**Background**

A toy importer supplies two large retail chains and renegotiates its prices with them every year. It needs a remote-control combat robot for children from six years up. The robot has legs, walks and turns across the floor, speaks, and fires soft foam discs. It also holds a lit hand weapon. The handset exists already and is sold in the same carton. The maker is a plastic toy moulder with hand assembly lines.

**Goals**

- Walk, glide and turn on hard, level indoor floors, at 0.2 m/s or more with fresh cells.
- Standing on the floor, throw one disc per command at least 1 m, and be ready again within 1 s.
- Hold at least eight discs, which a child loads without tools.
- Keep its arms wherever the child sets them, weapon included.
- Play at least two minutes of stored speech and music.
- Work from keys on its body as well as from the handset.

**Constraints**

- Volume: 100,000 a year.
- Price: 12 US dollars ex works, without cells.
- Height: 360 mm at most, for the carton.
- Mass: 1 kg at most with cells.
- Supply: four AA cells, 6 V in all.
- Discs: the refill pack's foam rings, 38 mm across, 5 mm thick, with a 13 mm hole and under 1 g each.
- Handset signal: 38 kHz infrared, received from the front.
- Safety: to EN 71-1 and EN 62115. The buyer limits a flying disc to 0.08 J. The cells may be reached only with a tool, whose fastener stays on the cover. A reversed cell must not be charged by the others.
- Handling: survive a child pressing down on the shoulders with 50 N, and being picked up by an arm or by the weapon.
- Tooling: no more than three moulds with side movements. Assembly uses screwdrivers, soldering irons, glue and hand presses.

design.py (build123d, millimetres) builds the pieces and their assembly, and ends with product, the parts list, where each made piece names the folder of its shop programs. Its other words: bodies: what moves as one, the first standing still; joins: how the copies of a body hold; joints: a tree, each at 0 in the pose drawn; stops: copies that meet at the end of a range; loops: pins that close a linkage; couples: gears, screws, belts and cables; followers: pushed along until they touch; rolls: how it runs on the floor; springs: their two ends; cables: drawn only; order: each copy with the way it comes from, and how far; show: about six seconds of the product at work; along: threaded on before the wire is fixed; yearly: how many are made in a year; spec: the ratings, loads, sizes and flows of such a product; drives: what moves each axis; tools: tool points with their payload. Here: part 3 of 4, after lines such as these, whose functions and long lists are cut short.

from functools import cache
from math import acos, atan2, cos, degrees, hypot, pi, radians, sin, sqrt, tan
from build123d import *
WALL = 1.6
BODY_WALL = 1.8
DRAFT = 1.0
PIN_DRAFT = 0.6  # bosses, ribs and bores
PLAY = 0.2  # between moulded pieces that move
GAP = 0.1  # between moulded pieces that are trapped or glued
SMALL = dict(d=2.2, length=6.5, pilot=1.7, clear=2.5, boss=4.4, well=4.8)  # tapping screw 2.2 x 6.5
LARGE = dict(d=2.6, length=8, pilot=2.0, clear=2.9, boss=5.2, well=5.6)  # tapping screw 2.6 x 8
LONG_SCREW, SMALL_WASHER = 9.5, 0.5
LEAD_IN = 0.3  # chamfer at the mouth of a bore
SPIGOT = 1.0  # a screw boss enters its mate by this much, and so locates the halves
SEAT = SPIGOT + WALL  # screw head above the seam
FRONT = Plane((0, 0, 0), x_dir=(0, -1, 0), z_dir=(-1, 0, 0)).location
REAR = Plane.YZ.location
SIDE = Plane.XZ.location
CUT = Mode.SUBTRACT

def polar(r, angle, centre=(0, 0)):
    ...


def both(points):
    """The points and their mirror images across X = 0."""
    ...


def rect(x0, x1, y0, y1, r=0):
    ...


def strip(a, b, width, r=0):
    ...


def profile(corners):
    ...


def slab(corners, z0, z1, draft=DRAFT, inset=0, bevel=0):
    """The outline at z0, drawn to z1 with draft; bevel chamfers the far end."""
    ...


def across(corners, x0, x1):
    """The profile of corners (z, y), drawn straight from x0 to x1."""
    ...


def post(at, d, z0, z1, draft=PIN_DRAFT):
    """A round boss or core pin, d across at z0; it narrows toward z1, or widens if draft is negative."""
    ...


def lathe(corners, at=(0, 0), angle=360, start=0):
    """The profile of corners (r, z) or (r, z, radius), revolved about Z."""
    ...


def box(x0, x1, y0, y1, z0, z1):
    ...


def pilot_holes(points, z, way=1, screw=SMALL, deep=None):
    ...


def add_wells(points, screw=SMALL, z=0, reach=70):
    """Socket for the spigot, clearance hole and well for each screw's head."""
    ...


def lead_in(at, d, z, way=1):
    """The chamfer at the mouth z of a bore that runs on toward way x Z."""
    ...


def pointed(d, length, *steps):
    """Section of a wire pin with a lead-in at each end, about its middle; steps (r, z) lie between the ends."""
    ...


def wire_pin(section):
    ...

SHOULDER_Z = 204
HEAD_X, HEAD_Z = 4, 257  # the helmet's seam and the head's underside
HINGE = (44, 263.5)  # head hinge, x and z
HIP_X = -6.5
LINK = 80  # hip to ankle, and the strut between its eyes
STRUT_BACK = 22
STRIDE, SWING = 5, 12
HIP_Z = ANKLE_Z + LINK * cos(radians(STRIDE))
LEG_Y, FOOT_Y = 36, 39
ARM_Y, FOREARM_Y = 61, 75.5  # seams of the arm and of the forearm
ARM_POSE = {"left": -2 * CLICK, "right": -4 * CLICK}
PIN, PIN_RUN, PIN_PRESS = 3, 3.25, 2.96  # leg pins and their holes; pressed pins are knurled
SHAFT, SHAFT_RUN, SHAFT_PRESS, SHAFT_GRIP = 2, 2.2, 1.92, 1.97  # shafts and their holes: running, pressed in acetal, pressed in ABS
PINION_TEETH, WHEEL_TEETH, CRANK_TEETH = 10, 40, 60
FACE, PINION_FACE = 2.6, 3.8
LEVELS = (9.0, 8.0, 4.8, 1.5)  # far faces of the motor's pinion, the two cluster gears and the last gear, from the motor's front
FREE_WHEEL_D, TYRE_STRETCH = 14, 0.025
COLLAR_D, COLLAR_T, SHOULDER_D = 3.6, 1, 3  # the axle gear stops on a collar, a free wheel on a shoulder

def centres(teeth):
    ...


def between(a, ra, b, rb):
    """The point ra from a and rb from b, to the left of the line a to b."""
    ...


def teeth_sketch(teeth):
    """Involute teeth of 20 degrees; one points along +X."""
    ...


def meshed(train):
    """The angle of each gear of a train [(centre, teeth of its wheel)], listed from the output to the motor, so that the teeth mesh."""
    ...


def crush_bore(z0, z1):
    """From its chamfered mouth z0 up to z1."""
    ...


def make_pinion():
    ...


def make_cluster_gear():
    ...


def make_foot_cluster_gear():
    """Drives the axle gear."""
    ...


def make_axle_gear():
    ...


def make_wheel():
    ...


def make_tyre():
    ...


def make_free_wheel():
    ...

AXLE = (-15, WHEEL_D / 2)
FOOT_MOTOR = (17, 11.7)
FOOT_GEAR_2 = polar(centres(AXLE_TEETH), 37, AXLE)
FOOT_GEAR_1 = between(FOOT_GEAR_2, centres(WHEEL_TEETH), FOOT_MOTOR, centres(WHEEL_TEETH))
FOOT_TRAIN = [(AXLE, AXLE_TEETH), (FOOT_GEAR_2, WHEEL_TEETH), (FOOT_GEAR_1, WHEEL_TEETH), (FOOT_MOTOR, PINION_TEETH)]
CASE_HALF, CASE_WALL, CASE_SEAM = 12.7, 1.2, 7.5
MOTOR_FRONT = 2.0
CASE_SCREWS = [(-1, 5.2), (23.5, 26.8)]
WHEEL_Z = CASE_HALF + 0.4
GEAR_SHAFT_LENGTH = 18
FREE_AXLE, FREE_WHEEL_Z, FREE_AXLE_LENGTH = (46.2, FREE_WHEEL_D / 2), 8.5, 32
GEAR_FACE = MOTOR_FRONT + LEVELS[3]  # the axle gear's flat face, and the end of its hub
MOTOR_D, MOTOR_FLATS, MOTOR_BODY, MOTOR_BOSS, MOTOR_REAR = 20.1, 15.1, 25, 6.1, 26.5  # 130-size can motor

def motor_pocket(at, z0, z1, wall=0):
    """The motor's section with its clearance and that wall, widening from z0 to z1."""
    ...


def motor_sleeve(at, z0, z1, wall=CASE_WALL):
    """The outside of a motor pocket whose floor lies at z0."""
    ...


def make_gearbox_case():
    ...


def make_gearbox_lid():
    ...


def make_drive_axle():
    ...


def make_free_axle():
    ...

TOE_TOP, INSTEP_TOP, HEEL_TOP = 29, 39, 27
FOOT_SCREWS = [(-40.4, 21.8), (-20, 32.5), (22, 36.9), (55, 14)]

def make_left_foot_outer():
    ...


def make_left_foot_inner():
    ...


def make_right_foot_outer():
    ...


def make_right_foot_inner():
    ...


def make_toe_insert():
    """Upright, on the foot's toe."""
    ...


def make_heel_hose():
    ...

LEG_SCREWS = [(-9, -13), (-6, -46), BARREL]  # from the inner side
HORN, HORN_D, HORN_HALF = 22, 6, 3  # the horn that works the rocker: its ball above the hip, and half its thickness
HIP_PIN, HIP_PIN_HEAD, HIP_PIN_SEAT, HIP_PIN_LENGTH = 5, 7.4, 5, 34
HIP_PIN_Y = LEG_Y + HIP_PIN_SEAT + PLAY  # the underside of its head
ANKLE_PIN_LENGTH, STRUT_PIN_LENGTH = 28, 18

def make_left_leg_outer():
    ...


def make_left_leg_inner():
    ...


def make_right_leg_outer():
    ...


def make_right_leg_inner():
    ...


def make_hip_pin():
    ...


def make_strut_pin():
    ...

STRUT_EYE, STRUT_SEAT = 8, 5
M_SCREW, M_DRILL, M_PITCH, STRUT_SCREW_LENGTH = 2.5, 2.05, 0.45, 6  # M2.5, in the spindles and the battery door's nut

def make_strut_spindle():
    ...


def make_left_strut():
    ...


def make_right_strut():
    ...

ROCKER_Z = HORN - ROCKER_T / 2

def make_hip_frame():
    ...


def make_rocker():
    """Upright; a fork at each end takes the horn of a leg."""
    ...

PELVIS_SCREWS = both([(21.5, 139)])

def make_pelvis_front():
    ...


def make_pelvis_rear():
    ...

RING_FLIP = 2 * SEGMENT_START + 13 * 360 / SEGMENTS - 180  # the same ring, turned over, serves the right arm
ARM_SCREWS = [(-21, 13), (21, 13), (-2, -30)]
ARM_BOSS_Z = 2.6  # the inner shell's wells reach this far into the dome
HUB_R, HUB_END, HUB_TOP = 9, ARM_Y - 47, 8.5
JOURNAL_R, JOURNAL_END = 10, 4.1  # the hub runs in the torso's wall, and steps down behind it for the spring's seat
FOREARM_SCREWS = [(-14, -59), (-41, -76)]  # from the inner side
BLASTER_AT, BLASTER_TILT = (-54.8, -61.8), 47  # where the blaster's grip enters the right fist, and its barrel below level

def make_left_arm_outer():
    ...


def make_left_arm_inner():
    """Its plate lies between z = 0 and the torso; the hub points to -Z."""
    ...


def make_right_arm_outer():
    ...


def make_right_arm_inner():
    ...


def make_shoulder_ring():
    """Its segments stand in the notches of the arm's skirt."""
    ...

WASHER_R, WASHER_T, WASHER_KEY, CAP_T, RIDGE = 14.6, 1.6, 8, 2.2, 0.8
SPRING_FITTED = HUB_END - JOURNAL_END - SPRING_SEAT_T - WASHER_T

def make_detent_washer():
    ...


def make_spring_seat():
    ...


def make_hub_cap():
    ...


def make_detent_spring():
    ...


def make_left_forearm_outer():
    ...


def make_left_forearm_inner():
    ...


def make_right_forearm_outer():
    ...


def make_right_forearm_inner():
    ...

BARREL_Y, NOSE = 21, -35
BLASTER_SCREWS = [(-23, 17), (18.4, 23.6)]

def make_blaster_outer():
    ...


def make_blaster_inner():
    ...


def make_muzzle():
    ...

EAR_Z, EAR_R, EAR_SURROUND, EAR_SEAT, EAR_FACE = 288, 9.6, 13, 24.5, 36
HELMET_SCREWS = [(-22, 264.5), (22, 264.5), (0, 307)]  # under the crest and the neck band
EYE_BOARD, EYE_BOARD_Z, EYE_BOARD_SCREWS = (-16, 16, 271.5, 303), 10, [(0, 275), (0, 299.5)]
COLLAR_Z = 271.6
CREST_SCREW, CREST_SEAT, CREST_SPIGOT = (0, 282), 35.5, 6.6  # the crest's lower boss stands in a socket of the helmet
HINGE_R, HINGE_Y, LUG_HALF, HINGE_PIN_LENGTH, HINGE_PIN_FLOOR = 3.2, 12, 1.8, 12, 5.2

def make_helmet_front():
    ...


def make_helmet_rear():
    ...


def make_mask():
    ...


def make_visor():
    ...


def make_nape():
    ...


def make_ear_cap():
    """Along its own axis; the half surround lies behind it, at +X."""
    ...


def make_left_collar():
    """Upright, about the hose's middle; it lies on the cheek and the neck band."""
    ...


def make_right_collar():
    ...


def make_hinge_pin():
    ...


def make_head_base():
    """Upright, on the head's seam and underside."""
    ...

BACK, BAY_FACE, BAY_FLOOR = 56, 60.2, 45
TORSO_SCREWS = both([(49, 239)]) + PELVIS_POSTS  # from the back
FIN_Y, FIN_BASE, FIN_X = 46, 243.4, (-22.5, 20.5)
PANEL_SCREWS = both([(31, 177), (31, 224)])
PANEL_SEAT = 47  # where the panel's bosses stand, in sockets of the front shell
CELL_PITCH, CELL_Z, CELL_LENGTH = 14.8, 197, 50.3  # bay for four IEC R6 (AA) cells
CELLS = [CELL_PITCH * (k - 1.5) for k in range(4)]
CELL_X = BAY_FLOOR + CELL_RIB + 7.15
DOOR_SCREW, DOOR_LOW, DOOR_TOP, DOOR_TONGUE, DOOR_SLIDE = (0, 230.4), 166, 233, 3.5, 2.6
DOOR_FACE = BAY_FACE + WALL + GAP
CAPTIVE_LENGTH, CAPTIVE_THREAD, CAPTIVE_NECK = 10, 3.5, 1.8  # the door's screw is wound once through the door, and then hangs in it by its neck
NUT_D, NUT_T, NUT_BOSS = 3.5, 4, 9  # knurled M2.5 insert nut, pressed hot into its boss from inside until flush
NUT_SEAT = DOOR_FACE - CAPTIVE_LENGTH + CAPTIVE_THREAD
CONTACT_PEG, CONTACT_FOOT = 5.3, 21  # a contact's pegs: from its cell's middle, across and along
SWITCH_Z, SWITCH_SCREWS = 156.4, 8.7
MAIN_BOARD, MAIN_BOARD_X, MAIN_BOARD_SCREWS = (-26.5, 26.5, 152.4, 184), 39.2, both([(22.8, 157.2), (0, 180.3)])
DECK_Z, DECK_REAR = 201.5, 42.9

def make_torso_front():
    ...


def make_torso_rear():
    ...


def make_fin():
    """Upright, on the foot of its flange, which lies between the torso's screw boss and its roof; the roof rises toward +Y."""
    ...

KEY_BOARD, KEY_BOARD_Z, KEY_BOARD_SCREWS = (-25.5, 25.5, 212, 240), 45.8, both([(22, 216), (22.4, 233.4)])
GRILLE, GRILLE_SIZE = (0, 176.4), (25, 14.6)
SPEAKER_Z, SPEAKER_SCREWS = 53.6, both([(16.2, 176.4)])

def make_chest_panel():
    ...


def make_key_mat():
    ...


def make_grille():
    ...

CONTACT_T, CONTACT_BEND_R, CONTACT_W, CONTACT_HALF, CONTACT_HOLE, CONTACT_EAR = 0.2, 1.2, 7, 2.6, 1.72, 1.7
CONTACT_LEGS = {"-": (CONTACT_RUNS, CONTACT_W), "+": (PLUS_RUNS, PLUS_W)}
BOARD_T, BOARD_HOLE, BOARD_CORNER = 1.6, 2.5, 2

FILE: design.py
@cache
def make_battery_door():
    face = DOOR_FACE
    with BuildPart() as door:
        add(slab(both([(32, DOOR_LOW, 2), (32, DOOR_TOP, 2), (7, DOOR_TOP, 1), (4.5, DOOR_TOP + 3, 2)]), BAY_FACE, face, 5))
        add([slab(rect(x - DOOR_TONGUE, x + DOOR_TONGUE, DOOR_LOW + 0.2, 168.4), BAY_FACE + 0.5, BAY_FACE - 1.7, 0) for x in (-CELL_PITCH, CELL_PITCH)])
        add([box(x - DOOR_TONGUE, x + DOOR_TONGUE, 163.6, 168, BAY_FACE - 1.7, BAY_FACE + 0.05) for x in (-CELL_PITCH, CELL_PITCH)])
        add([lathe([(5.6, face - 0.5), (9, face - 0.5), (8.2, face + 1.8, 0.6), (6.4, face + 1.8, 0.6)], (x, 220)) for x in (-20, 20)])
        add([slab(rect(-24, 24, y - 0.6, y + 0.6), face - 0.5, face + 1, 10) for y in (194, 197, 200, 203, 206)])
        add([across([(face - 0.5, y - 1), (face + 4.6, y - 0.6), (face + 4.6, y + 0.4), (face - 0.5, y + 4)], -30, 30) & slab(rect(-20, 20, y - 3, y + 6), 55, 70, 3) for y in (171, 176.2, 181.4, 186.6)])
        add(post(DOOR_SCREW, CAPTIVE_NECK + 0.3, 55, 70, 0), mode=CUT)
    return door.part


def contact_leg(x, sign):
    """A plus leg is a plain plate. A minus leg is the spring: up the bay's end wall, over, and down as a lead-in to the cell's middle."""
    runs, width = CONTACT_LEGS[sign]
    t, corner, way = CONTACT_T, (0, CONTACT_T / 2), 0
    outer, inner = [(0, 0)], [(0, t)]
    for length, turn in runs:
        corner = polar(length, way, corner)
        for side, hand, r in ((outer, -90, CONTACT_BEND_R + t), (inner, 90, CONTACT_BEND_R)):
            side.append((*polar(t / 2 / cos(radians(turn / 2)), way + turn / 2 + hand, corner), r * bool(turn)))
        way += turn
    return across([(p[1], p[0], *p[2:]) for p in inner + outer[::-1]], x - width / 2, x + width / 2)


def contact(cells, signs):
    """Origin between the foot's peg holes."""
    reach = cells[-1] + CONTACT_PEG
    with BuildPart() as strip_metal:
        add(slab(rect(-reach - CONTACT_EAR, reach + CONTACT_EAR, -CONTACT_HALF, CONTACT_HALF), 0, CONTACT_T, 0))
        add([contact_leg(x, sign) for x, sign in zip(cells, signs)])
        add([post((x * reach, 0), CONTACT_HOLE, -1, 1, 0) for x in (-1, 1)], mode=CUT)
    return strip_metal.part


@cache
def make_bridge_contact():
    return contact((-CELL_PITCH / 2, CELL_PITCH / 2), "+-")


def make_lower_bridge_contact():
    with BuildPart() as twin:
        add(make_bridge_contact())
        mirror(about=Plane.YZ, mode=Mode.REPLACE)
    return twin.part


@cache
def make_end_contact():
    return contact((0,), "-")


@cache
def make_plus_contact():
    return contact((0,), "+")


@cache
def make_switch_clamp():
    """Lies under the slide switch's base, across its two screw bosses."""
    lip = SLIDE_SWITCH_W / 2 + GAP
    with BuildPart() as clamp:
        add(slab(rect(-SWITCH_SCREWS - 3, SWITCH_SCREWS + 3, -lip - 1.6, lip + 1.6, 2), 0, -WALL))
        add([slab(rect(-6, 6, y * lip, y * (lip + 1.4)), -0.5, 3) for y in (-1, 1)])
        add([slab(rect(-5.8, 5.8, -1.2, 1.2, 0.6), 1, -2, -DRAFT)] + [post((x * SWITCH_SCREWS, 0), SMALL["clear"], 1, -2, 0) for x in (-1, 1)], mode=CUT)
    return clamp.part


# ---- Circuit boards, bare
def bare_board(size, holes):
    with BuildPart() as board:
        with BuildSketch():
            with Locations(((size[0] + size[1]) / 2, (size[2] + size[3]) / 2)):
                RectangleRounded(size[1] - size[0], size[3] - size[2], BOARD_CORNER)
            with Locations(*holes):
                Circle(BOARD_HOLE / 2, mode=CUT)
        extrude(amount=BOARD_T)
    return board.part


def make_main_board():
    return bare_board(MAIN_BOARD, MAIN_BOARD_SCREWS)


def make_key_board():
    return bare_board(KEY_BOARD, KEY_BOARD_SCREWS)


def make_eye_board():
    return bare_board(EYE_BOARD, EYE_BOARD_SCREWS)


# ---- Launcher: upright, origin on the deck under the magazine
DISC_D, DISC_T, DISC_HOLE, DISCS = 38, 5, 13, 8
THROAT = 6.3  # one disc passes under the cover
GUIDE = DISC_D / 2 + 0.7  # radius of the deck's ring behind the lowest disc
NIP, NIP_X = 35, -17  # the pusher carries a disc's middle past the line of roller and idler
ROLLER_D, ROLLER_W, ROLLER_RIBS, ROLLER_Z = 26, 4.5, 36, 0.5
ROLLER, IDLER = (NIP_X, -(NIP + ROLLER_D) / 2), (NIP_X, (NIP + FREE_WHEEL_D) / 2)
CRANK, THROW = (14, 0), 10
FEED_MOTOR, FEED_FRONT = (26.5, 28), -5.9
FEED_GEAR_2 = polar(centres(CRANK_TEETH), 108, CRANK)
FEED_GEAR_1 = between(FEED_GEAR_2, centres(WHEEL_TEETH), FEED_MOTOR, centres(WHEEL_TEETH))
FEED_TRAIN = [(CRANK, CRANK_TEETH), (FEED_GEAR_2, WHEEL_TEETH), (FEED_GEAR_1, WHEEL_TEETH), (FEED_MOTOR, PINION_TEETH)]
FEED_RATIO = CRANK_TEETH * WHEEL_TEETH**2 / PINION_TEETH**3
TRAY = [(-40, -41, 6), (NIP_X + 12, -41, 4), (39.8, -27, 6), (39.8, 41, 8), (-3, 41, 6), (-40, 30, 6)]
TRAY_FLOOR = FEED_FRONT - LEVELS[0] - 0.4
TRAY_SCREWS = [(-33, 12), (NIP_X + 20, -31.5), (32, -20), (-8, 31)]
COVER_SCREWS = [(NIP_X + 19, -26.5), (-6, 26), (-40, 25), (18, -20)]
TRAY_SEAT = -9  # where the deck's bosses meet the case's
PUSHER_FIN, PUSHER_W, PUSHER_WING = (GUIDE + 1.5, 41), 4, 3.8  # at home the fin's nose stands behind the ring, so that the next disc drops past it
YOKE, YOKE_T, CRANK_PIN = (6, 13.2), 2, 3.6  # half sizes of the yoke, which passes above and beside the last pinion
HOME_SWITCH, HOME_LEADS = (CRANK[0] - 0.6, -14.2), -23.6
CAM_R, CAM_TIP, CAM_LOBE = 4.4, 6.7, 2.6  # the lobe presses the switch 1.2 past its making point and leaves it 1.8 short of its end
CAM_ANGLE = 5  # the lobe at home: it has made the switch 115 degrees before, and the motor coasts the rest
CAM_FOOT = LEVELS[3] - LEVELS[0] + 0.2  # the crank gear stands on it
CRANK_GATE = (-6, 0)  # a dimple keeps the gate's scar below the face that the yoke passes
FEED_SHAFT_LENGTH, IDLER_SHAFT_LENGTH, IDLER_FOOT, CRANK_POST = 16, 10, -2, 6.2
IDLER_STEP = ROLLER_Z - IDLER_FOOT - IDLER_SHAFT_LENGTH / 2  # the idler stops on it
IDLER_SECTION = pointed(SHOULDER_D, IDLER_SHAFT_LENGTH)[:3] + [(SHOULDER_D / 2, IDLER_STEP), (SHAFT / 2, IDLER_STEP)] + pointed(SHAFT, IDLER_SHAFT_LENGTH)[3:]


@cache
def make_deck():
    nose = [(-39, -20.9), (-39, 20.9), (-59, 20.9, 1), (-59, -20.9, 1)]
    rails = [(y, *run) for y, gap in ((-1, 9.8), (1, 7.5)) for run in ((NIP_X + gap, 0.5), (-58, NIP_X - gap))]  # they stop short of roller and idler
    with BuildPart() as deck:
        add([slab(TRAY, 0, -WALL, 0), slab(nose, 0, -WALL, 0), slab(rect(36, DECK_REAR, -27, 27), 0, -WALL, 0), slab(rect(-44, -30, 15, 29, 3), 0, -WALL, 0)])
        add(lathe([(GUIDE, -0.5), (GUIDE + 1.7, -0.5), (GUIDE + 1.6, THROAT), (GUIDE + 0.1, THROAT)], angle=180, start=-90))
        add([slab(rect(x0, x1, y * GUIDE, y * (GUIDE + 1.25)), -0.5, THROAT, PIN_DRAFT) for y, x0, x1 in rails])
        add([post(p, SMALL["boss"] + 1.4, THROAT, -0.5, -PIN_DRAFT) for p in COVER_SCREWS] + [post(p, SMALL["boss"] + 1.4, TRAY_SEAT, -0.5, -PIN_DRAFT) for p in TRAY_SCREWS])
        add([post(p, SMALL["boss"], z, z + way * SPIGOT, 5) for points, z, way in ((COVER_SCREWS, THROAT, 1), (TRAY_SCREWS, TRAY_SEAT, -1)) for p in points])  # they locate magazine and case
        add([motor_sleeve(FEED_MOTOR, FEED_FRONT, -0.5), post(IDLER, 5.6, -3.2, -0.5, -PIN_DRAFT)])
        shafts = {p: FEED_FRONT - top + FACE + PINION_FACE + PLAY for p, top in ((FEED_GEAR_1, LEVELS[1]), (FEED_GEAR_2, LEVELS[2]))}
        add([post(p, 4.4, z, -0.5, -PIN_DRAFT) for p, z in shafts.items()])
        add([motor_pocket(FEED_MOTOR, FEED_FRONT, 1), post(FEED_MOTOR, MOTOR_BOSS + 0.15, -10, 0, 0), post(ROLLER, MOTOR_BOSS + 0.15, -3, 1, 0)], mode=CUT)
        add([post(p, SHAFT_RUN - 0.05, -0.9, -12, -0.5) for p in shafts] + [lead_in(p, SHAFT_RUN + 0.2, z) for p, z in shafts.items()] + [post(IDLER, SHOULDER_D + PLAY, IDLER_FOOT - GAP, 1, 0)], mode=CUT)
        slit, gate = PUSHER_W / 2 + PLAY, PUSHER_WING + 0.4  # the pusher slides in from behind
        add([slab(rect(PUSHER_FIN[0] - 2 * THROW - 0.6, DECK_REAR + 1, -slit, slit), -WALL - 0.1, 1, -0.55), slab(rect(GUIDE - 3, GUIDE + 4, -gate, gate), 0, THROAT + 1, -0.55)], mode=CUT)
        add(pilot_holes(COVER_SCREWS, THROAT + SPIGOT, -1) + pilot_holes(TRAY_SCREWS, TRAY_SEAT - SPIGOT), mode=CUT)
    return deck.part


@cache
def make_magazine():
    bore, top, roof = DISC_D / 2 + 0.6, HEAD_Z - DECK_Z, THROAT + WALL
    plate = [(-50, -21, 2), (-41, -22, 2), (-38, -38, 4), (-14, -38, 4), (23, -24, 4), (26, 8, 4), (39, 16, 2), (39, 39, 6), (14, 39, 4), (-6, 31, 10), (-44.2, 30, 3), (-45, 21.5, 1), (-50, 21, 2)]
    seat = FEED_FRONT + MOTOR_REAR + GAP
    with BuildPart() as magazine:
        add([slab(plate, THROAT, roof, 0), post((0, 0), 2 * bore + 4, THROAT + 0.5, top, 0.55), post(IDLER, 4.6, THROAT + 0.5, roof + 1.6)])
        add([motor_sleeve(FEED_MOTOR, seat, THROAT + 0.5, 1.4)] + [post(p, SMALL["boss"] + 2.4, roof - 0.5, THROAT + SEAT) for p in COVER_SCREWS])
        add([post((0, 0), 2 * bore + 1, THROAT - 0.1, top + 1, 0.55), motor_pocket(FEED_MOTOR, seat, THROAT - 1), post(IDLER, SHAFT_RUN, 0, roof + 0.4, 0), post(ROLLER, 7, 0, 10, 0)], mode=CUT)
        add([post((FEED_MOTOR[0] + x * 6.6, FEED_MOTOR[1]), 4, seat - 1, seat + 3, 0) for x in (-1, 1)] + [lead_in(IDLER, SHAFT_RUN, THROAT)], mode=CUT)
        add_wells(COVER_SCREWS, z=THROAT, reach=SEAT + 1)
    return magazine.part


@cache
def make_feed_case():
    seat, bottom = -WALL - MOTOR_REAR - GAP, TRAY_FLOOR - 1.4
    pegs = [(HOME_SWITCH[0] + x * LEVER_SWITCH_PITCH / 2, HOME_SWITCH[1]) for x in (-1, 1)]
    thrust, tip = FEED_FRONT - LEVELS[3] + CAM_FOOT, FEED_FRONT - LEVELS[3] + FACE - 0.3
    socket, clear, well = SMALL["boss"] / 2 + 0.05, SMALL["clear"] / 2, SMALL["well"] / 2
    with BuildPart() as case:
        add(slab(TRAY, -WALL, bottom, PIN_DRAFT))
        add(slab(TRAY, -WALL, TRAY_FLOOR, PIN_DRAFT, 1.4), mode=CUT)
        add([motor_sleeve(ROLLER, seat, bottom + 0.5, 1.3), motor_pocket(ROLLER, -WALL, bottom + 0.5, 1.4)] + [post(p, SMALL["well"] + 2.4, TRAY_SEAT, TRAY_FLOOR - 0.5, -PIN_DRAFT) for p in TRAY_SCREWS])
        add([post(p, d, FEED_FRONT - top - PLAY, bottom - 2, -PIN_DRAFT) for p, d, top in ((FEED_GEAR_1, 4.6, LEVELS[1]), (FEED_GEAR_2, 4, LEVELS[2]))])
        add(lathe([(0, TRAY_FLOOR - 0.5), (CAM_R, TRAY_FLOOR - 0.5), (CAM_R, thrust), (CRANK_POST / 2, thrust), (CRANK_POST / 2 - 0.1, tip - 0.4), (CRANK_POST / 2 - 0.5, tip), (0, tip)], CRANK))
        add(slab(rect(ROLLER[0] - 9, ROLLER[0] + 9, -40.2, -34), -WALL, TRAY_FLOOR - 0.5, 0))  # ties the sleeve to the wall
        add([post(p, LEVER_SWITCH_HOLE - GAP, TRAY_FLOOR - 0.5, TRAY_FLOOR + 5, 0) for p in pegs])
        add([motor_pocket(ROLLER, seat, 0)] + [post((ROLLER[0] + x * 6.6, ROLLER[1]), 4, seat - 3, seat + 1, 0) for x in (-1, 1)], mode=CUT)
        add([post(p, SHAFT_RUN - 0.05, -1.1 - FEED_SHAFT_LENGTH - 0.1, 0, -0.5) for p in (FEED_GEAR_1, FEED_GEAR_2)], mode=CUT)
        section = [(0, 1), (socket, 1), (socket, -SPIGOT - GAP), (clear, -SPIGOT - GAP), (clear, -SEAT), (well, -SEAT), (well + 0.1, -11), (0, -11)]
        add([lathe([(r, TRAY_SEAT + z) for r, z in section], p) for p in TRAY_SCREWS] + [post(CRANK, CRANK_POST - 3, bottom - 0.1, FEED_FRONT - 1)], mode=CUT)
        add(post((HOME_SWITCH[0], HOME_LEADS), 6, bottom - 1, 0, 0), mode=CUT)  # passes the home switch's plug
    return case.part

@cache
def make_crank_gear():
    """Origin on its lower face; the crank pin stands above, the cam for the home switch below."""
    r, top = CRANK_PIN / 2, -WALL - 0.4 - FEED_FRONT + LEVELS[3]
    with BuildPart() as gear:
        extrude(teeth_sketch(CRANK_TEETH), FACE, dir=(0, 0, 1))
        add(lathe([(0, 1), (r, 1), (r, top - LEAD_IN), (r - LEAD_IN, top), (0, top)], (THROW, 0)))
        add([post((0, 0), 2 * CAM_R, 1, CAM_FOOT, 0), post(polar(CAM_TIP - CAM_LOBE, CAM_ANGLE), 2 * CAM_LOBE, 1, CAM_FOOT, 0)])
        add(post((0, 0), CRANK_POST + PLAY, CAM_FOOT - 0.1, FACE + 0.1, 0.55), mode=CUT)
        add(post(CRANK_GATE, 2.6, FACE + 0.1, FACE - 0.4, 20), mode=CUT)
    return gear.part


@cache
def make_pusher():
    """A Scotch yoke under the deck, with a fin that stands through its slit. It hangs clear of the gears, on wings that ride on the deck."""
    x, top, slot, half = CRANK[0] + THROW, -WALL - PLAY, CRANK_PIN / 2 + GAP, PUSHER_W / 2
    with BuildPart() as pusher:
        add(slab(rect(x - YOKE[0], x + YOKE[0], -YOKE[1], YOKE[1], 2), top, top - YOKE_T, 0))
        add([slab(rect(*PUSHER_FIN, -half, half), PLAY - WALL, DISC_T - 0.5), slab(rect(PUSHER_FIN[0], x + YOKE[0], -half, half), top - 0.5, PLAY - WALL, 0)])
        add([slab(rect(x0, x1, -PUSHER_WING, PUSHER_WING), 0, WALL) for x0, x1 in ((x - slot + 0.3, x + slot - 0.3), (x + YOKE[0] + 0.5, PUSHER_FIN[1] - 0.5))])
        add(slab(rect(x - slot, x + slot, -THROW - slot - GAP, THROW + slot + GAP, 1.7), top - 3, PLAY - WALL, 0), mode=CUT)
    return pusher.part


@cache
def make_launch_roller():
    """A one-piece flywheel, whose ribbed rim bites the foam; the floor of its bore stops on the motor's shaft."""
    rim, floor = ROLLER_D / 2, DC_MOTOR_SHAFT_L - WALL - ROLLER_Z
    ribs = [polar(r, 360 * (k + part) / ROLLER_RIBS) for k in range(ROLLER_RIBS) for r, part in ((rim - 0.5, 0), (rim, 0.3), (rim, 0.5), (rim - 0.5, 0.8))]
    with BuildPart() as roller:
        extrude(profile(ribs), ROLLER_W, dir=(0, 0, 1))
        add(lathe([(2.6, -1), (rim - 2.4, -1), (rim - 2.5, ROLLER_W - WALL), (2.7, ROLLER_W - WALL)]), mode=CUT)
        add(post((0, 0), 5.4, ROLLER_W - 0.5, floor + 1.2))
        add(crush_bore(0, floor), mode=CUT)
    return roller.part


@cache
def make_idler_shaft():
    return wire_pin(IDLER_SECTION)


@cache
def make_disc():
    with BuildPart() as disc:
        with BuildSketch():
            Circle(DISC_D / 2)
            Circle(DISC_HOLE / 2, mode=CUT)
        extrude(amount=DISC_T)
    return disc.part


# ---- Bought parts
DC_MOTOR_D = 20.1  # can diameter
DC_MOTOR_FLATS = [15.1]  # thickness over the can's flats; none if it is round
DC_MOTOR_BODY = 25  # length of the can and its end cap
DC_MOTOR_CAP = 5  # length of the end cap
DC_MOTOR_TABS = 3  # length of the terminals behind it
DC_MOTOR_SHAFT = 2  # shaft diameter, round
DC_MOTOR_SHAFT_L = 9  # shaft's end from the front
DC_MOTOR_BOSS = 6.1  # boss round the shaft, diameter
DC_MOTOR_BOSS_H = 1.6  # boss height
DC_MOTOR_SCREWS = []  # threads in the front from the middle, along x; none if it is clamped
DC_MOTOR_THREAD = 0  # their thread
DC_MOTOR_VENTS = []  # cooling windows in the can, height; none if closed


def dc_motor_helper(width, top, length):
    with BuildSketch(Plane.XY.offset(top)) as outline:
        Circle(width / 2)
        for flats in DC_MOTOR_FLATS:
            Rectangle(width + 1, flats + width - DC_MOTOR_D, mode=Mode.INTERSECT)
    return extrude(outline.sketch, -length)


@cache
def make_dc_motor_motor():
    top = Align.CENTER, Align.CENTER, Align.MAX
    with BuildPart() as motor:
        add(dc_motor_helper(DC_MOTOR_D, 0, DC_MOTOR_BODY - DC_MOTOR_CAP))
        fillet(motor.faces().sort_by(Axis.Z)[-1].edges(), 0.9)  # the can is drawn from sheet
        add(dc_motor_helper(DC_MOTOR_D - 1, DC_MOTOR_CAP - DC_MOTOR_BODY, DC_MOTOR_CAP))  # plastic end cap
        Cylinder(DC_MOTOR_BOSS / 2, DC_MOTOR_BOSS_H, align=(Align.CENTER, Align.CENTER, Align.MIN))
        Cylinder(DC_MOTOR_SHAFT / 2 + 0.02, 2 * DC_MOTOR_BOSS_H + 2, mode=Mode.SUBTRACT)
        with Locations((0, 0, -DC_MOTOR_BODY)):
            Cylinder(DC_MOTOR_BOSS / 2, DC_MOTOR_TABS / 2, align=top)  # rear bearing
        with Locations((-DC_MOTOR_D * 0.33, 0, -DC_MOTOR_BODY), (DC_MOTOR_D * 0.33, 0, -DC_MOTOR_BODY)):
            Box(0.4, DC_MOTOR_D * 0.1, DC_MOTOR_TABS, align=top)  # terminals
        for x in DC_MOTOR_SCREWS:
            with Locations((x, 0, 0)):
                Cylinder(DC_MOTOR_THREAD / 2, 6, mode=Mode.SUBTRACT)
        for high in DC_MOTOR_VENTS:
            with Locations((0, DC_MOTOR_D / 2, -high), (0, -DC_MOTOR_D / 2, -high)):
                Box(DC_MOTOR_D * 0.35, 4, high, mode=Mode.SUBTRACT)
    return motor.part


@cache
def make_dc_motor_shaft():
    with BuildPart() as shaft:
        with Locations((0, 0, -DC_MOTOR_BOSS_H - 0.9)):
            Cylinder(DC_MOTOR_SHAFT / 2, DC_MOTOR_SHAFT_L + DC_MOTOR_BOSS_H + 0.9, align=(Align.CENTER, Align.CENTER, Align.MIN))
        chamfer(shaft.edges().group_by(Axis.Z)[-1], 0.2)
    return shaft.part


SPEAKER_D = 28  # outside diameter
SPEAKER_H = 5  # depth over all
SPEAKER_RIM = 2  # width of the gasket on the rim
SPEAKER_RIM_H = 0.6  # gasket thickness
SPEAKER_TRAY = 2.6  # basket depth, rim to floor
SPEAKER_FLOOR = 22  # diameter of the basket's floor
SPEAKER_CUP = 13.5  # magnet cup diameter
SPEAKER_VENT = 2.2  # vents in the floor


@cache
def make_speaker_basket():
    a, b, g = SPEAKER_D / 2 - SPEAKER_RIM - 0.8, SPEAKER_FLOOR / 2, -SPEAKER_RIM_H
    with BuildPart() as basket:
        with BuildSketch(Plane.XZ):  # 0.5 mm sheet, pressed to a tray with a flat rim
            with BuildLine():
                Polyline((0, -SPEAKER_TRAY), (b, -SPEAKER_TRAY), (a, g), (SPEAKER_D / 2, g), (SPEAKER_D / 2, g - 0.5), (a + 0.5, g - 0.5), (b + 0.4, -SPEAKER_TRAY - 0.5), (0, -SPEAKER_TRAY - 0.5), close=True)
            make_face()
        revolve(axis=Axis.Z)
        with PolarLocations((SPEAKER_CUP + SPEAKER_FLOOR) / 4, 6):
            Cylinder(SPEAKER_VENT / 2, 100, mode=Mode.SUBTRACT)
        with Locations((0, 0, -SPEAKER_H)):
            Cylinder(SPEAKER_CUP / 2, SPEAKER_H - SPEAKER_TRAY, align=(Align.CENTER, Align.CENTER, Align.MIN))  # the magnet in its cup
        fillet(basket.edges().group_by(Axis.Z)[0], 0.5)
    return basket.part


@cache
def make_speaker_cone():
    a, g, c = SPEAKER_D / 2 - SPEAKER_RIM, -SPEAKER_RIM_H, SPEAKER_CUP * 0.36
    roll, low = 0.07 * SPEAKER_D, -SPEAKER_TRAY + 0.6
    with BuildPart() as cone:
        with BuildSketch(Plane.XZ):  # rim, roll, cone and dome: one curve drawn twice, 0.25 mm apart
            with BuildLine():
                for up in (0, 0.25):
                    Line((a - 0.02, g + up), (a - 0.8, g + up))
                    ThreePointArc((a - 0.8, g + up), (a - 0.8 - roll / 2, g + up + 0.1 * roll), (a - 0.8 - roll, g + up))
                    Line((a - 0.8 - roll, g + up), (c, low + up))
                    ThreePointArc((c, low + up), (c / 2, low + up + 0.19 * c), (0, low + up + 0.25 * c))
                Line((a - 0.02, g), (a - 0.02, g + 0.25))
                Line((0, low + 0.25 * c), (0, low + 0.25 * c + 0.25))
            make_face()
        revolve(axis=Axis.Z)
    return cone.part


@cache
def make_speaker_gasket():
    with BuildPart() as gasket:
        Cylinder(SPEAKER_D / 2, SPEAKER_RIM_H, align=(Align.CENTER, Align.CENTER, Align.MAX))
        Cylinder(SPEAKER_D / 2 - SPEAKER_RIM, SPEAKER_RIM_H, align=(Align.CENTER, Align.CENTER, Align.MAX), mode=Mode.SUBTRACT)
    return gasket.part


@cache
def make_speaker_terminals():
    wide = (SPEAKER_FLOOR - SPEAKER_CUP) / 2 - 0.6
    with BuildPart() as terminals:
        with Locations((0, -(SPEAKER_FLOOR + SPEAKER_CUP) / 4, -SPEAKER_TRAY - 0.5)):
            Box(SPEAKER_CUP * 0.38, wide, 0.6, align=(Align.CENTER, Align.CENTER, Align.MAX))
        with Locations((-SPEAKER_CUP * 0.1, -(SPEAKER_FLOOR + SPEAKER_CUP) / 4, -SPEAKER_TRAY - 1.1), (SPEAKER_CUP * 0.1, -(SPEAKER_FLOOR + SPEAKER_CUP) / 4, -SPEAKER_TRAY - 1.1)):
            Cylinder(min(wide, SPEAKER_CUP * 0.2) * 0.4, 0.2, align=(Align.CENTER, Align.CENTER, Align.MAX))  # solder
    return terminals.part


SLIDE_SWITCH_L = 12.7  # body length along the travel
SLIDE_SWITCH_W = 6.9  # body width
SLIDE_SWITCH_H = 8  # body height, along the lever
SLIDE_SWITCH_TURN = 0  # 0: lever up from the board, 90: lever level with the board
SLIDE_SWITCH_MID = 4.0  # height of the body's middle above the board
SLIDE_SWITCH_LEVER = 4  # how far the lever stands out
SLIDE_SWITCH_LEVER_X = 4  # lever size along the travel
SLIDE_SWITCH_LEVER_Y = 3  # lever size across
SLIDE_SWITCH_TRAVEL = 4  # travel from one position to the next
SLIDE_SWITCH_WAYS = 2  # positions
SLIDE_SWITCH_PINS = [[-4.7, 0], [0, 0], [4.7, 0]]  # pins' places on the board, x and y
SLIDE_SWITCH_PEGS = []  # x of the frame's solder legs, if it has them
SLIDE_SWITCH_PIN = 1.2  # pin width


@cache
def make_slide_switch_body():
    run = SLIDE_SWITCH_TRAVEL * (SLIDE_SWITCH_WAYS - 1)
    with BuildPart() as body:
        with Locations(Location((0, 0, SLIDE_SWITCH_MID), (SLIDE_SWITCH_TURN, 0, 0))):
            Box(SLIDE_SWITCH_L - 0.4, SLIDE_SWITCH_W - 0.4, SLIDE_SWITCH_H)  # base
            with Locations((0, 0, 0.4)):
                Box(SLIDE_SWITCH_L, SLIDE_SWITCH_W, SLIDE_SWITCH_H - 0.8)  # steel frame folded round it
            with Locations((0, 0, SLIDE_SWITCH_H / 2)):
                Box(SLIDE_SWITCH_LEVER_X + run + 0.2, SLIDE_SWITCH_LEVER_Y + 0.2, 2, mode=Mode.SUBTRACT)
        with Locations(*[(x, y, -1.2) for x, y in SLIDE_SWITCH_PINS]):
            Box(SLIDE_SWITCH_PIN, 0.4, 4)
        for x in SLIDE_SWITCH_PEGS:
            with Locations((x, 0, -1)):
                Box(0.3, 1.1, 4)
    return body.part


@cache
def make_slide_switch_lever():
    with BuildPart() as lever:  # drawn at the -x end of its travel
        with Locations(Location((-SLIDE_SWITCH_TRAVEL * (SLIDE_SWITCH_WAYS - 1) / 2, 0, SLIDE_SWITCH_MID), (SLIDE_SWITCH_TURN, 0, 0))):
            with Locations((0, 0, SLIDE_SWITCH_H / 2 - 0.95)):
                Box(SLIDE_SWITCH_LEVER_X, SLIDE_SWITCH_LEVER_Y, SLIDE_SWITCH_LEVER + 0.95, align=(Align.CENTER, Align.CENTER, Align.MIN))
    return lever.part


LEVER_SWITCH_HX = -5.4  # lever's hinge along x
LEVER_SWITCH_HY = 5.3  # lever's hinge above the mounting holes
LEVER_SWITCH_REACH = 10.8  # lever's length from its hinge
LEVER_SWITCH_LIFT = 30  # lever's slope at rest
LEVER_SWITCH_TRAVEL = 28  # how far it may be pressed; its sliding contact makes at 6, give or take 2
LEVER_SWITCH_WIDE = 3.2  # lever width
LEVER_SWITCH_L = 12.8  # case length
LEVER_SWITCH_H = 6.5  # case height
LEVER_SWITCH_T = 5.8  # case thickness
LEVER_SWITCH_BELOW = 1.5  # mounting holes above the case's foot
LEVER_SWITCH_PITCH = 6.5  # between the mounting holes
LEVER_SWITCH_HOLE = 2  # mounting hole
LEVER_SWITCH_TX = [-5.08, 0, 5.08]  # terminals along x
LEVER_SWITCH_TERM_W = 1.2  # terminal width
LEVER_SWITCH_TERM_L = 3.5  # terminal length
LEVER_SWITCH_TERM_T = 0.5  # terminal thickness


@cache
def make_lever_switch_case():
    top = LEVER_SWITCH_H - LEVER_SWITCH_BELOW
    with BuildPart() as case:
        with Locations((0, top - LEVER_SWITCH_H / 2, LEVER_SWITCH_T / 2)):
            Box(LEVER_SWITCH_L, LEVER_SWITCH_H, LEVER_SWITCH_T)
        chamfer(case.edges().filter_by(Axis.Z), 0.4)
        with Locations((-LEVER_SWITCH_PITCH / 2, 0, LEVER_SWITCH_T / 2), (LEVER_SWITCH_PITCH / 2, 0, LEVER_SWITCH_T / 2)):
            Cylinder(LEVER_SWITCH_HOLE / 2, LEVER_SWITCH_T, mode=Mode.SUBTRACT)
        with Locations((LEVER_SWITCH_HX, LEVER_SWITCH_HY, LEVER_SWITCH_T / 2)):
            Cylinder(0.65, LEVER_SWITCH_WIDE + 0.2, mode=Mode.SUBTRACT)  # groove for the lever's hinge
        with BuildSketch(Plane.XY.offset(LEVER_SWITCH_T - 1.2)):
            with Locations((0, top - LEVER_SWITCH_H / 2)):
                Rectangle(LEVER_SWITCH_L, LEVER_SWITCH_H)
                Rectangle(LEVER_SWITCH_L - 0.4, LEVER_SWITCH_H - 0.4, mode=Mode.SUBTRACT)
        extrude(amount=0.15, mode=Mode.SUBTRACT)  # joint of case and cover
    return case.part


@cache
def make_lever_switch_lever():
    with BuildPart() as lever:
        with Locations(Location((LEVER_SWITCH_HX, LEVER_SWITCH_HY, LEVER_SWITCH_T / 2), (0, 0, LEVER_SWITCH_LIFT))):
            Cylinder(0.6, LEVER_SWITCH_WIDE)  # rolled end, the hinge
            with Locations((LEVER_SWITCH_REACH / 2, 0, 0)):
                Box(LEVER_SWITCH_REACH, 0.3, LEVER_SWITCH_WIDE)
    return lever.part


@cache
def make_lever_switch_terminals():
    with BuildPart() as tabs:
        with Locations(*[(x, -LEVER_SWITCH_BELOW - LEVER_SWITCH_TERM_L / 2, LEVER_SWITCH_T / 2) for x in LEVER_SWITCH_TX]):
            Box(LEVER_SWITCH_TERM_T, LEVER_SWITCH_TERM_L, LEVER_SWITCH_TERM_W)
    return tabs.part


@cache
def make_screw(d, length):
    """Pan-head tapping screw with a cross recess."""
    r, head, high = d / 2, round(1.9 * d, 1) / 2, 0.83 * d
    with BuildPart() as screw:
        add(lathe([(0, -length), (0.1 * d, -length), (r, 0.8 * d - length), (r, 0), (head, 0), (head, 0.58 * high), (0.67 * head, high), (0, high)]))
        add([slab(strip(polar(0.52 * d, a), polar(-0.52 * d, a), 0.3 * d), high + 0.1, 0.4 * high, 8) for a in (0, 90)], mode=CUT)
    return screw.part


@cache
def make_machine_screw(length, neck=0):
    """ISO 7045 M2.5; a captive one has a neck between head and thread."""
    r, head, high = M_SCREW / 2, 2.5, 2.1
    waist = [(r, CAPTIVE_THREAD - length), (neck / 2, CAPTIVE_THREAD - length), (neck / 2, 0)] if neck else [(r, 0)]
    with BuildPart() as screw:
        add(lathe([(0, -length), (r - 0.3, -length), (r, 0.3 - length), *waist, (head, 0), (head, 0.9), (1.45, high), (0, high)]))
        add([slab(strip(polar(1.3, a), polar(-1.3, a), 0.7), high + 0.1, 0.8, 8) for a in (0, 90)], mode=CUT)
    return screw.part


@cache
def make_nut():
    with BuildPart() as nut:
        with BuildSketch():
            Circle(NUT_D / 2)
            Circle(M_SCREW / 2, mode=CUT)
        extrude(amount=-NUT_T)
    return nut.part


@cache
def make_dowel(d, length):
    r, edge = d / 2, d / 10
    with BuildPart() as dowel:
        add(lathe([(0, 0), (r - edge, 0), (r, edge), (r, length - edge), (r - edge, length), (0, length)]))
    return dowel.part


@cache
def make_washer():
    with BuildPart() as washer:
        add(lathe(rect(1.35, 3, 0, 0.5)))
    return washer.part


@cache
def make_cell():
    with BuildPart() as cell:  # IEC R6 (AA)
        add(lathe([(0, 0), (6.75, 0), (7.15, 0.5), (7.15, 48.6), (6.75, 49.1), (2.55, 49.1), (2.55, CELL_LENGTH), (0, CELL_LENGTH)]))
    return cell.part


@cache
def make_led():
    with BuildPart() as led:
        add([lathe([(0, 0), (2.9, 0), (2.9, 1), (2.5, 1), (2.5, 8.6, 2.45), (0, 8.6)]), box(-1.5, 1.5, -0.25, 0.25, -4, 0)])
    return led.part


# ---- Where each link stands. Lists run left, right; hand is +1 on the left and -1 on the right
HANDS = (1, -1)
FLIP = Rot(0, 180, 0)
ANKLE_X = [HIP_X - hand * LINK * sin(radians(STRIDE)) for hand in HANDS]
FOOT = [Pos(x, -hand * FOOT_Y, 0) * SIDE for x, hand in zip(ANKLE_X, HANDS)]
LEG = [Pos(HIP_X, -hand * LEG_Y, HIP_Z) * SIDE * Rot(0, 0, -hand * STRIDE) for hand in HANDS]
STRUT = [Pos(HIP_X + STRUT_BACK, -hand * FOOT_Y, HIP_Z) * SIDE * Rot(0, 0, -hand * STRIDE) for hand in HANDS]
ARM = [Pos(0, -hand * ARM_Y, SHOULDER_Z) * SIDE * Rot(0, 0, ARM_POSE["left"] - pose) for hand, pose in zip(HANDS, ARM_POSE.values())]
FOREARM_FRAME = [arm * Pos(0, 0, hand * (FOREARM_Y - ARM_Y)) for arm, hand in zip(ARM, HANDS)]
BLASTER = FOREARM_FRAME[1] * Pos(*BLASTER_AT) * Rot(0, 0, BLASTER_TILT)
HEAD_FRONT, HEAD_REAR = Pos(HEAD_X, 0, 0) * FRONT, Pos(HEAD_X, 0, 0) * REAR
LAUNCHER = Pos(0, 0, DECK_Z)
MAIN, KEYS_FRAME, EYES_FRAME = REAR * Pos(0, 0, MAIN_BOARD_X) * FLIP, FRONT * Pos(0, 0, KEY_BOARD_Z - BOARD_T), HEAD_FRONT * Pos(0, 0, EYE_BOARD_Z)
DOWELS = {"Feed gear shaft": (SHAFT, FEED_SHAFT_LENGTH), "Gear shaft": (SHAFT, GEAR_SHAFT_LENGTH), "Ankle pin": (PIN, ANKLE_PIN_LENGTH)}
ROCKER_TURN = degrees(atan2(HORN * sin(radians(STRIDE)), LEG_Y))
FOOT_ANGLES, FEED_ANGLES = meshed(FOOT_TRAIN), meshed(FEED_TRAIN)


def on(frame, at, z=0, way=1, angle=0):
    """A place in that frame; with way -1 it is the mirror place beyond the seam, and faces the other way."""
    return frame * Pos(at[0], at[1], way * z) * Rot(0, 0, angle) * (Rot(180, 0, 0) if way < 0 else Location())


CAP = [arm * Rot(0, 0, -ARM_POSE["left"]) * Pos(0, 0, -hand * HUB_END) * (FLIP if hand > 0 else Location()) for arm, hand in zip(ARM, HANDS)]
WASHER = [Pos(0, -hand * (ARM_Y - HUB_END), SHOULDER_Z) * SIDE * (FLIP if hand > 0 else Location()) for hand in HANDS]
FOOT_MOTORS = [on(foot, FOOT_MOTOR, MOTOR_FRONT) for foot in FOOT]
MOTORS = FOOT_MOTORS + [on(LAUNCHER, FEED_MOTOR, -FEED_FRONT, -1), on(LAUNCHER, ROLLER, -WALL)]
WHEELS = [on(foot, AXLE, WHEEL_Z, way) for foot in FOOT for way in (1, -1)]
SPEAKER, POWER_SWITCH, HOME = on(FRONT, GRILLE, SPEAKER_Z), on(REAR, (0, SWITCH_Z), BACK - BODY_WALL - SLIDE_SWITCH_H), on(LAUNCHER, HOME_SWITCH, TRAY_FLOOR)
CLAMP_SCREWS = [on(FRONT, p, SMALL_WASHER - (SPEAKER_Z - 1.1), -1) for p in SPEAKER_SCREWS]

if __name__ == "__main__":
    small, large = (make_screw(screw["d"], screw["length"]) for screw in (SMALL, LARGE))
    sides = list(zip(range(2), HANDS))
    assembly = Compound(
        children=[
            FRONT * make_torso_front(),  # Torso front-1
            REAR * make_torso_rear(),  # Torso rear-1
            *[on(REAR, p, SEAT) * large for p in TORSO_SCREWS],  # Torso screw
            *[Pos(sum(FIN_X) / 2, -hand * FIN_Y, FIN_BASE) * Rot(0, 0, 90 - 90 * hand) * make_fin() for hand in HANDS],  # Shoulder fin
            FRONT * make_chest_panel(),  # Chest panel-1
            *[on(FRONT, p, WALL - PANEL_SEAT, -1) * large for p in PANEL_SCREWS],  # Panel screw
            FRONT * make_key_mat(),  # Key mat-1
            KEYS_FRAME * make_key_board(),  # Key board-1
            *[on(FRONT, p, BOARD_T - KEY_BOARD_Z, -1) * small for p in KEY_BOARD_SCREWS],  # Key board screw
            FRONT * make_grille(),  # Grille-1
            SPEAKER * make_speaker_basket(),  # Speaker basket-1
            SPEAKER * make_speaker_cone(),  # Speaker cone-1
            SPEAKER * make_speaker_gasket(),  # Speaker gasket-1
            SPEAKER * make_speaker_terminals(),  # Speaker terminals-1
            *[place * small for place in CLAMP_SCREWS],  # Clamp screw
            *[place * Pos(0, 0, -SMALL_WASHER) * make_washer() for place in CLAMP_SCREWS],  # Clamp washer
            POWER_SWITCH * make_slide_switch_body(),  # Power switch body-1
            POWER_SWITCH * make_slide_switch_lever(),  # Power switch lever-1
            POWER_SWITCH * make_switch_clamp(),  # Switch clamp-1
            *[on(POWER_SWITCH, (x * SWITCH_SCREWS, 0), WALL, -1) * small for x in (-1, 1)],  # Switch screw
            MAIN * make_main_board(),  # Main board-1
            *[on(REAR, p, BOARD_T - MAIN_BOARD_X, -1) * small for p in MAIN_BOARD_SCREWS],  # Main board screw
            *[on(REAR, (x * CELL_PITCH, CELL_Z + CONTACT_FOOT), BAY_FLOOR) * make_bridge_contact() for x in (-1, 1)],  # Bridge contact
            on(REAR, (0, CELL_Z - CONTACT_FOOT), BAY_FLOOR, 1, 180) * make_lower_bridge_contact(),  # Lower bridge contact-1
            on(REAR, (CELLS[0], CELL_Z - CONTACT_FOOT), BAY_FLOOR, 1, 180) * make_end_contact(),  # End contact-1
            on(REAR, (CELLS[3], CELL_Z - CONTACT_FOOT), BAY_FLOOR, 1, 180) * make_plus_contact(),  # Plus contact-1
            *[Pos(CELL_X, y, CELL_Z) * Rot(180 * (k % 2), 0, 0) * Pos(0, 0, -CELL_LENGTH / 2) * make_cell() for k, y in enumerate(CELLS)],  # Cell
            REAR * make_battery_door(),  # Battery door-1
            on(REAR, DOOR_SCREW, DOOR_FACE) * make_machine_screw(CAPTIVE_LENGTH, CAPTIVE_NECK),  # Door screw-1
            on(REAR, DOOR_SCREW, NUT_SEAT) * make_nut(),  # Door nut-1
            LAUNCHER * make_deck(),  # Launcher deck-1
            LAUNCHER * make_magazine(),  # Magazine-1
            LAUNCHER * make_feed_case(),  # Feed case-1
            *[on(LAUNCHER, p, THROAT + SEAT) * small for p in COVER_SCREWS],  # Magazine screw
            *[on(LAUNCHER, p, SEAT - TRAY_SEAT, -1) * small for p in TRAY_SCREWS],  # Feed case screw
            on(LAUNCHER, CRANK, FEED_FRONT - LEVELS[3]) * make_crank_gear(),  # Crank gear-1
            LAUNCHER * make_pusher(),  # Pusher-1
            *[on(LAUNCHER, p, -1.1 - FEED_SHAFT_LENGTH) * make_dowel(SHAFT, FEED_SHAFT_LENGTH) for p in (FEED_GEAR_2, FEED_GEAR_1)],  # Feed gear shaft
            on(LAUNCHER, ROLLER, ROLLER_Z) * make_launch_roller(),  # Launch roller-1
            on(LAUNCHER, IDLER, IDLER_FOOT + IDLER_SHAFT_LENGTH / 2) * make_idler_shaft(),  # Idler shaft-1
            HOME * make_lever_switch_case(),  # Home switch case-1
            HOME * make_lever_switch_terminals(),  # Home switch terminals-1
            HOME * make_lever_switch_lever(),  # Home switch lever-1
            *[LAUNCHER * Pos(0, 0, k * DISC_T) * make_disc() for k in range(DISCS)],  # Foam disc
            *[place * make_dc_motor_motor() for place in MOTORS],  # Motor
            *[place * make_dc_motor_shaft() for place in MOTORS],  # Motor shaft
            *[on(foot, FOOT_MOTOR, MOTOR_FRONT + LEVELS[0], 1, FOOT_ANGLES[3]) * make_pinion() for foot in FOOT],  # Motor pinion
            on(LAUNCHER, FEED_MOTOR, LEVELS[0] - FEED_FRONT, -1, FEED_ANGLES[3]) * make_pinion(),  # Motor pinion-3
            *[on(foot, FOOT_GEAR_2, MOTOR_FRONT + LEVELS[2], 1, FOOT_ANGLES[1]) * make_foot_cluster_gear() for foot in FOOT],  # Foot cluster gear
            *[on(foot, FOOT_GEAR_1, MOTOR_FRONT + LEVELS[1], 1, FOOT_ANGLES[2]) * make_cluster_gear() for foot in FOOT],  # Cluster gear
            *[on(LAUNCHER, FEED_TRAIN[k][0], LEVELS[3 - k] - FEED_FRONT, -1, FEED_ANGLES[k]) * make_cluster_gear() for k in (1, 2)],  # Cluster gear
            *[on(foot, AXLE, GEAR_FACE) * make_axle_gear() for foot in FOOT],  # Axle gear
            *[on(foot, AXLE) * make_drive_axle() for foot in FOOT],  # Drive axle
            *[on(foot, p, CASE_HALF - 1 - GEAR_SHAFT_LENGTH) * make_dowel(SHAFT, GEAR_SHAFT_LENGTH) for foot in FOOT for p in (FOOT_GEAR_2, FOOT_GEAR_1)],  # Gear shaft
            *[place * make_wheel() for place in WHEELS],  # Wheel
            *[place * make_tyre() for place in WHEELS],  # Tyre
            *[on(foot, FREE_AXLE, FREE_WHEEL_Z, way) * make_free_wheel() for foot in FOOT for way in (1, -1)],  # Free wheel
            on(LAUNCHER, IDLER, ROLLER_Z) * make_free_wheel(),  # Free wheel-5
            *[on(foot, FREE_AXLE) * make_free_axle() for foot in FOOT],  # Free axle
            *[foot * make_gearbox_case() for foot in FOOT],  # Gearbox case
            *[foot * make_gearbox_lid() for foot in FOOT],  # Gearbox lid
            *[on(foot, p, CASE_SEAM + SEAT) * small for foot in FOOT for p in CASE_SCREWS],  # Gearbox screw
            FOOT[0] * make_left_foot_outer(),  # Left foot outer-1
            FOOT[0] * make_left_foot_inner(),  # Left foot inner-1
            FOOT[1] * make_right_foot_outer(),  # Right foot outer-1
            FOOT[1] * make_right_foot_inner(),  # Right foot inner-1
            *[on(FOOT[k], p, SEAT, -hand) * small for k, hand in sides for p in FOOT_SCREWS],  # Foot screw
            *[Pos(ANKLE_X[k], -hand * FOOT_Y, TOE_TOP) * make_toe_insert() for k, hand in sides],  # Toe insert
            *[foot * make_heel_hose() for foot in FOOT],  # Heel hose
            LEG[0] * make_left_leg_outer(),  # Left leg outer-1
            LEG[0] * make_left_leg_inner(),  # Left leg inner-1
            LEG[1] * make_right_leg_outer(),  # Right leg outer-1
            LEG[1] * make_right_leg_inner(),  # Right leg inner-1
            *[on(LEG[k], p, SEAT, -hand) * small for k, hand in sides for p in LEG_SCREWS],  # Leg screw
            *[on(LEG[k], (0, -LINK), hand - ANKLE_PIN_LENGTH / 2) * make_dowel(PIN, ANKLE_PIN_LENGTH) for k, hand in sides],  # Ankle pin
            *[on(LEG[k], (0, 0), HIP_PIN_SEAT + PLAY, hand) * make_hip_pin() for k, hand in sides],  # Hip pin
            STRUT[0] * make_left_strut(),  # Left strut-1
            STRUT[1] * make_right_strut(),  # Right strut-1
            *[on(strut, (0, -LINK)) * make_strut_pin() for strut in STRUT],  # Strut pin
            *[on(STRUT[k], (0, 0), HIP_PIN_Y - FOOT_Y, hand) * make_strut_spindle() for k, hand in sides],  # Strut spindle
            *[on(STRUT[k], (0, 0), STRUT_SEAT + PLAY + SMALL_WASHER, hand) * make_machine_screw(STRUT_SCREW_LENGTH) for k, hand in sides],  # Strut screw
            *[on(STRUT[k], (0, 0), STRUT_SEAT + PLAY, hand) * make_washer() for k, hand in sides],  # Strut washer
            Pos(HIP_X, 0, HIP_Z) * SIDE * make_hip_frame(),  # Hip frame-1
            Pos(HIP_X, 0, HIP_Z + ROCKER_Z) * Rot(0, 0, ROCKER_TURN) * make_rocker(),  # Hip rocker-1
            FRONT * make_pelvis_front(),  # Pelvis front-1
            REAR * make_pelvis_rear(),  # Pelvis rear-1
            *[on(FRONT, p, SEAT) * large for p in PELVIS_SCREWS],  # Pelvis screw
            ARM[0] * make_left_arm_outer(),  # Left arm outer-1
            ARM[0] * make_left_arm_inner(),  # Left arm inner-1
            ARM[1] * make_right_arm_outer(),  # Right arm outer-1
            ARM[1] * make_right_arm_inner(),  # Right arm inner-1
            ARM[0] * make_shoulder_ring(),  # Shoulder ring-1
            ARM[1] * Rot(0, 0, RING_FLIP) * FLIP * make_shoulder_ring(),  # Shoulder ring-2
            *[on(ARM[k], p, -ARM_BOSS_Z, -hand) * small for k, hand in sides for p in ARM_SCREWS],  # Arm screw
            *[place * make_hub_cap() for place in CAP],  # Hub cap
            *[place * Pos(0, 0, CAP_T) * large for place in CAP],  # Hub screw
            *[place * make_detent_washer() for place in WASHER],  # Detent washer
            *[place * Pos(0, 0, -WASHER_T - SPRING_FITTED) * make_detent_spring() for place in WASHER],  # Detent spring
            *[place * Pos(0, 0, JOURNAL_END - HUB_END) * make_spring_seat() for place in WASHER],  # Spring seat
            FOREARM_FRAME[0] * make_left_forearm_outer(),  # Left forearm outer-1
            FOREARM_FRAME[0] * make_left_forearm_inner(),  # Left forearm inner-1
            FOREARM_FRAME[1] * make_right_forearm_outer(),  # Right forearm outer-1
            FOREARM_FRAME[1] * make_right_forearm_inner(),  # Right forearm inner-1
            *[on(FOREARM_FRAME[k], p, SEAT, -hand) * small for k, hand in sides for p in FOREARM_SCREWS],  # Forearm screw
            BLASTER * make_blaster_outer(),  # Blaster outer-1
            BLASTER * make_blaster_inner(),  # Blaster inner-1
            *[on(BLASTER, p, SEAT) * small for p in BLASTER_SCREWS],  # Blaster screw
            BLASTER * Pos(NOSE + 2.9, BARREL_Y) * Rot(0, -90, 0) * make_muzzle(),  # Muzzle-1
            BLASTER * Pos(NOSE + 4, BARREL_Y) * Rot(0, -90, 0) * make_led(),  # Muzzle LED-1
            HEAD_FRONT * make_helmet_front(),  # Helmet front-1
            HEAD_REAR * make_helmet_rear(),  # Helmet rear-1
            on(HEAD_REAR, HELMET_SCREWS[2], SEAT) * small,  # Helmet screw-1
            *[on(HEAD_REAR, p, 2.2) * make_screw(SMALL["d"], LONG_SCREW) for p in HELMET_SCREWS[:2]],  # Head base screw
            HEAD_FRONT * make_mask(),  # Face mask-1
            HEAD_FRONT * make_visor(),  # Visor-1
            HEAD_REAR * make_nape(),  # Helmet crest-1
            on(HEAD_REAR, CREST_SCREW, CREST_SEAT + 2) * small,  # Helmet screw-2

            *[on(Pos(HEAD_X, 0, EAR_Z) * SIDE, (0, 0), EAR_SEAT, hand) * make_ear_cap() for hand in HANDS],  # Ear cap
            Pos(HEAD_X, 0, COLLAR_Z) * make_left_collar(),  # Left collar hose-1
            Pos(HEAD_X, 0, COLLAR_Z) * make_right_collar(),  # Right collar hose-1
            Pos(HEAD_X, 0, HEAD_Z) * make_head_base(),  # Head base-1
            *[on(Pos(HINGE[0], 0, HINGE[1]) * SIDE, (0, 0), HINGE_PIN_FLOOR + GAP + HINGE_PIN_LENGTH / 2, hand) * make_hinge_pin() for hand in HANDS],  # Hinge pin
            EYES_FRAME * make_eye_board(),  # Eye board-1
            *[on(HEAD_FRONT, p, -EYE_BOARD_Z, -1) * small for p in EYE_BOARD_SCREWS],  # Eye board screw
        ]
    )


# ---- Leads: stranded wire, 22 AWG from the cells and 28 AWG elsewhere, soldered at motors, switches and contacts
# They end in keyed plugs. The sockets are parts of the boards, and the plugs' housings aren't drawn
# The launcher, head and arms are plugged in while the torso is open below and in front. The leads of legs and chest are 90 longer than drawn, to be plugged before these go on
LEAD_D, SUPPLY_D = 0.8, 1.3
PLUG_SERIES = {"VH": (3.96, 12), "PH": (2, 6), "PicoBlade": (1.25, 5)}  # pitch and height: 10 A, 2 A and 1 A
PLUGS = {  # middle on the main board, poles and series
    "battery": ((-21.2, 172.6), 2, "VH"), "left foot": ((22, 173.8), 2, "PH"), "right foot": ((-12.6, 173.8), 2, "PH"), "feed": ((-22, 180.6), 2, "PH"), "launch": ((22, 180.6), 2, "PH"),
    "home": ((15, 180), 2, "PicoBlade"), "speaker": ((15, 173.8), 2, "PicoBlade"), "keys": ((-8.4, 180), 2, "PicoBlade"), "muzzle": ((-14.8, 180), 2, "PicoBlade"), "head": ((7.6, 180), 4, "PicoBlade"),
}
KEY_PLUG, EYE_PLUG = ((-21.2, 224.4), 2, "PH"), ((9.2, 276), 4, "PH")
COLOURS = ("red", "black", "yellow", "white")


def at(frame, x, y, z):
    return (frame * Pos(x, y, z)).position


def poles(frame, plug, way=1):
    """For each pole of a plug, its pad and the point where its lead leaves the plug."""
    (x, y), count, series = plug
    pitch, high = PLUG_SERIES[series]
    return [[at(frame, x + pitch * (k - (count - 1) / 2), y, way * z) for z in (0, high)] for k in range(count)]


def lead(colour, *runs, d=LEAD_D):
    """One wire through runs (body, points)."""
    stations = [(body, Vector(p)) for body, points in runs for p in points]
    points = [p for _, p in stations]
    legs = [(b - a).normalized() for a, b in zip(points, points[1:])]
    ways = [(a + b).normalized() for a, b in zip(legs[:1] + legs, legs + legs[-1:])]
    return {"d": d, "finish": f"{colour} plastic", "through": [[body, list(p), list(way)] for (body, p), way in zip(stations, ways)]}


def loom(plug, spread, runs, ends):
    """The wires of one plug of the main board, side by side along the runs, each to its own end on the last run's body."""
    pins = poles(MAIN * Pos(0, 0, BOARD_T), PLUGS[plug])
    shifts = [Vector(spread) * (k - (len(pins) - 1) / 2) for k in range(len(pins))]
    return [lead(colour, ("torso", pin), *[(body, [Vector(p) + shift for p in points]) for body, points in runs], (runs[-1][0], end)) for colour, pin, shift, end in zip(COLOURS, pins, shifts, ends)]
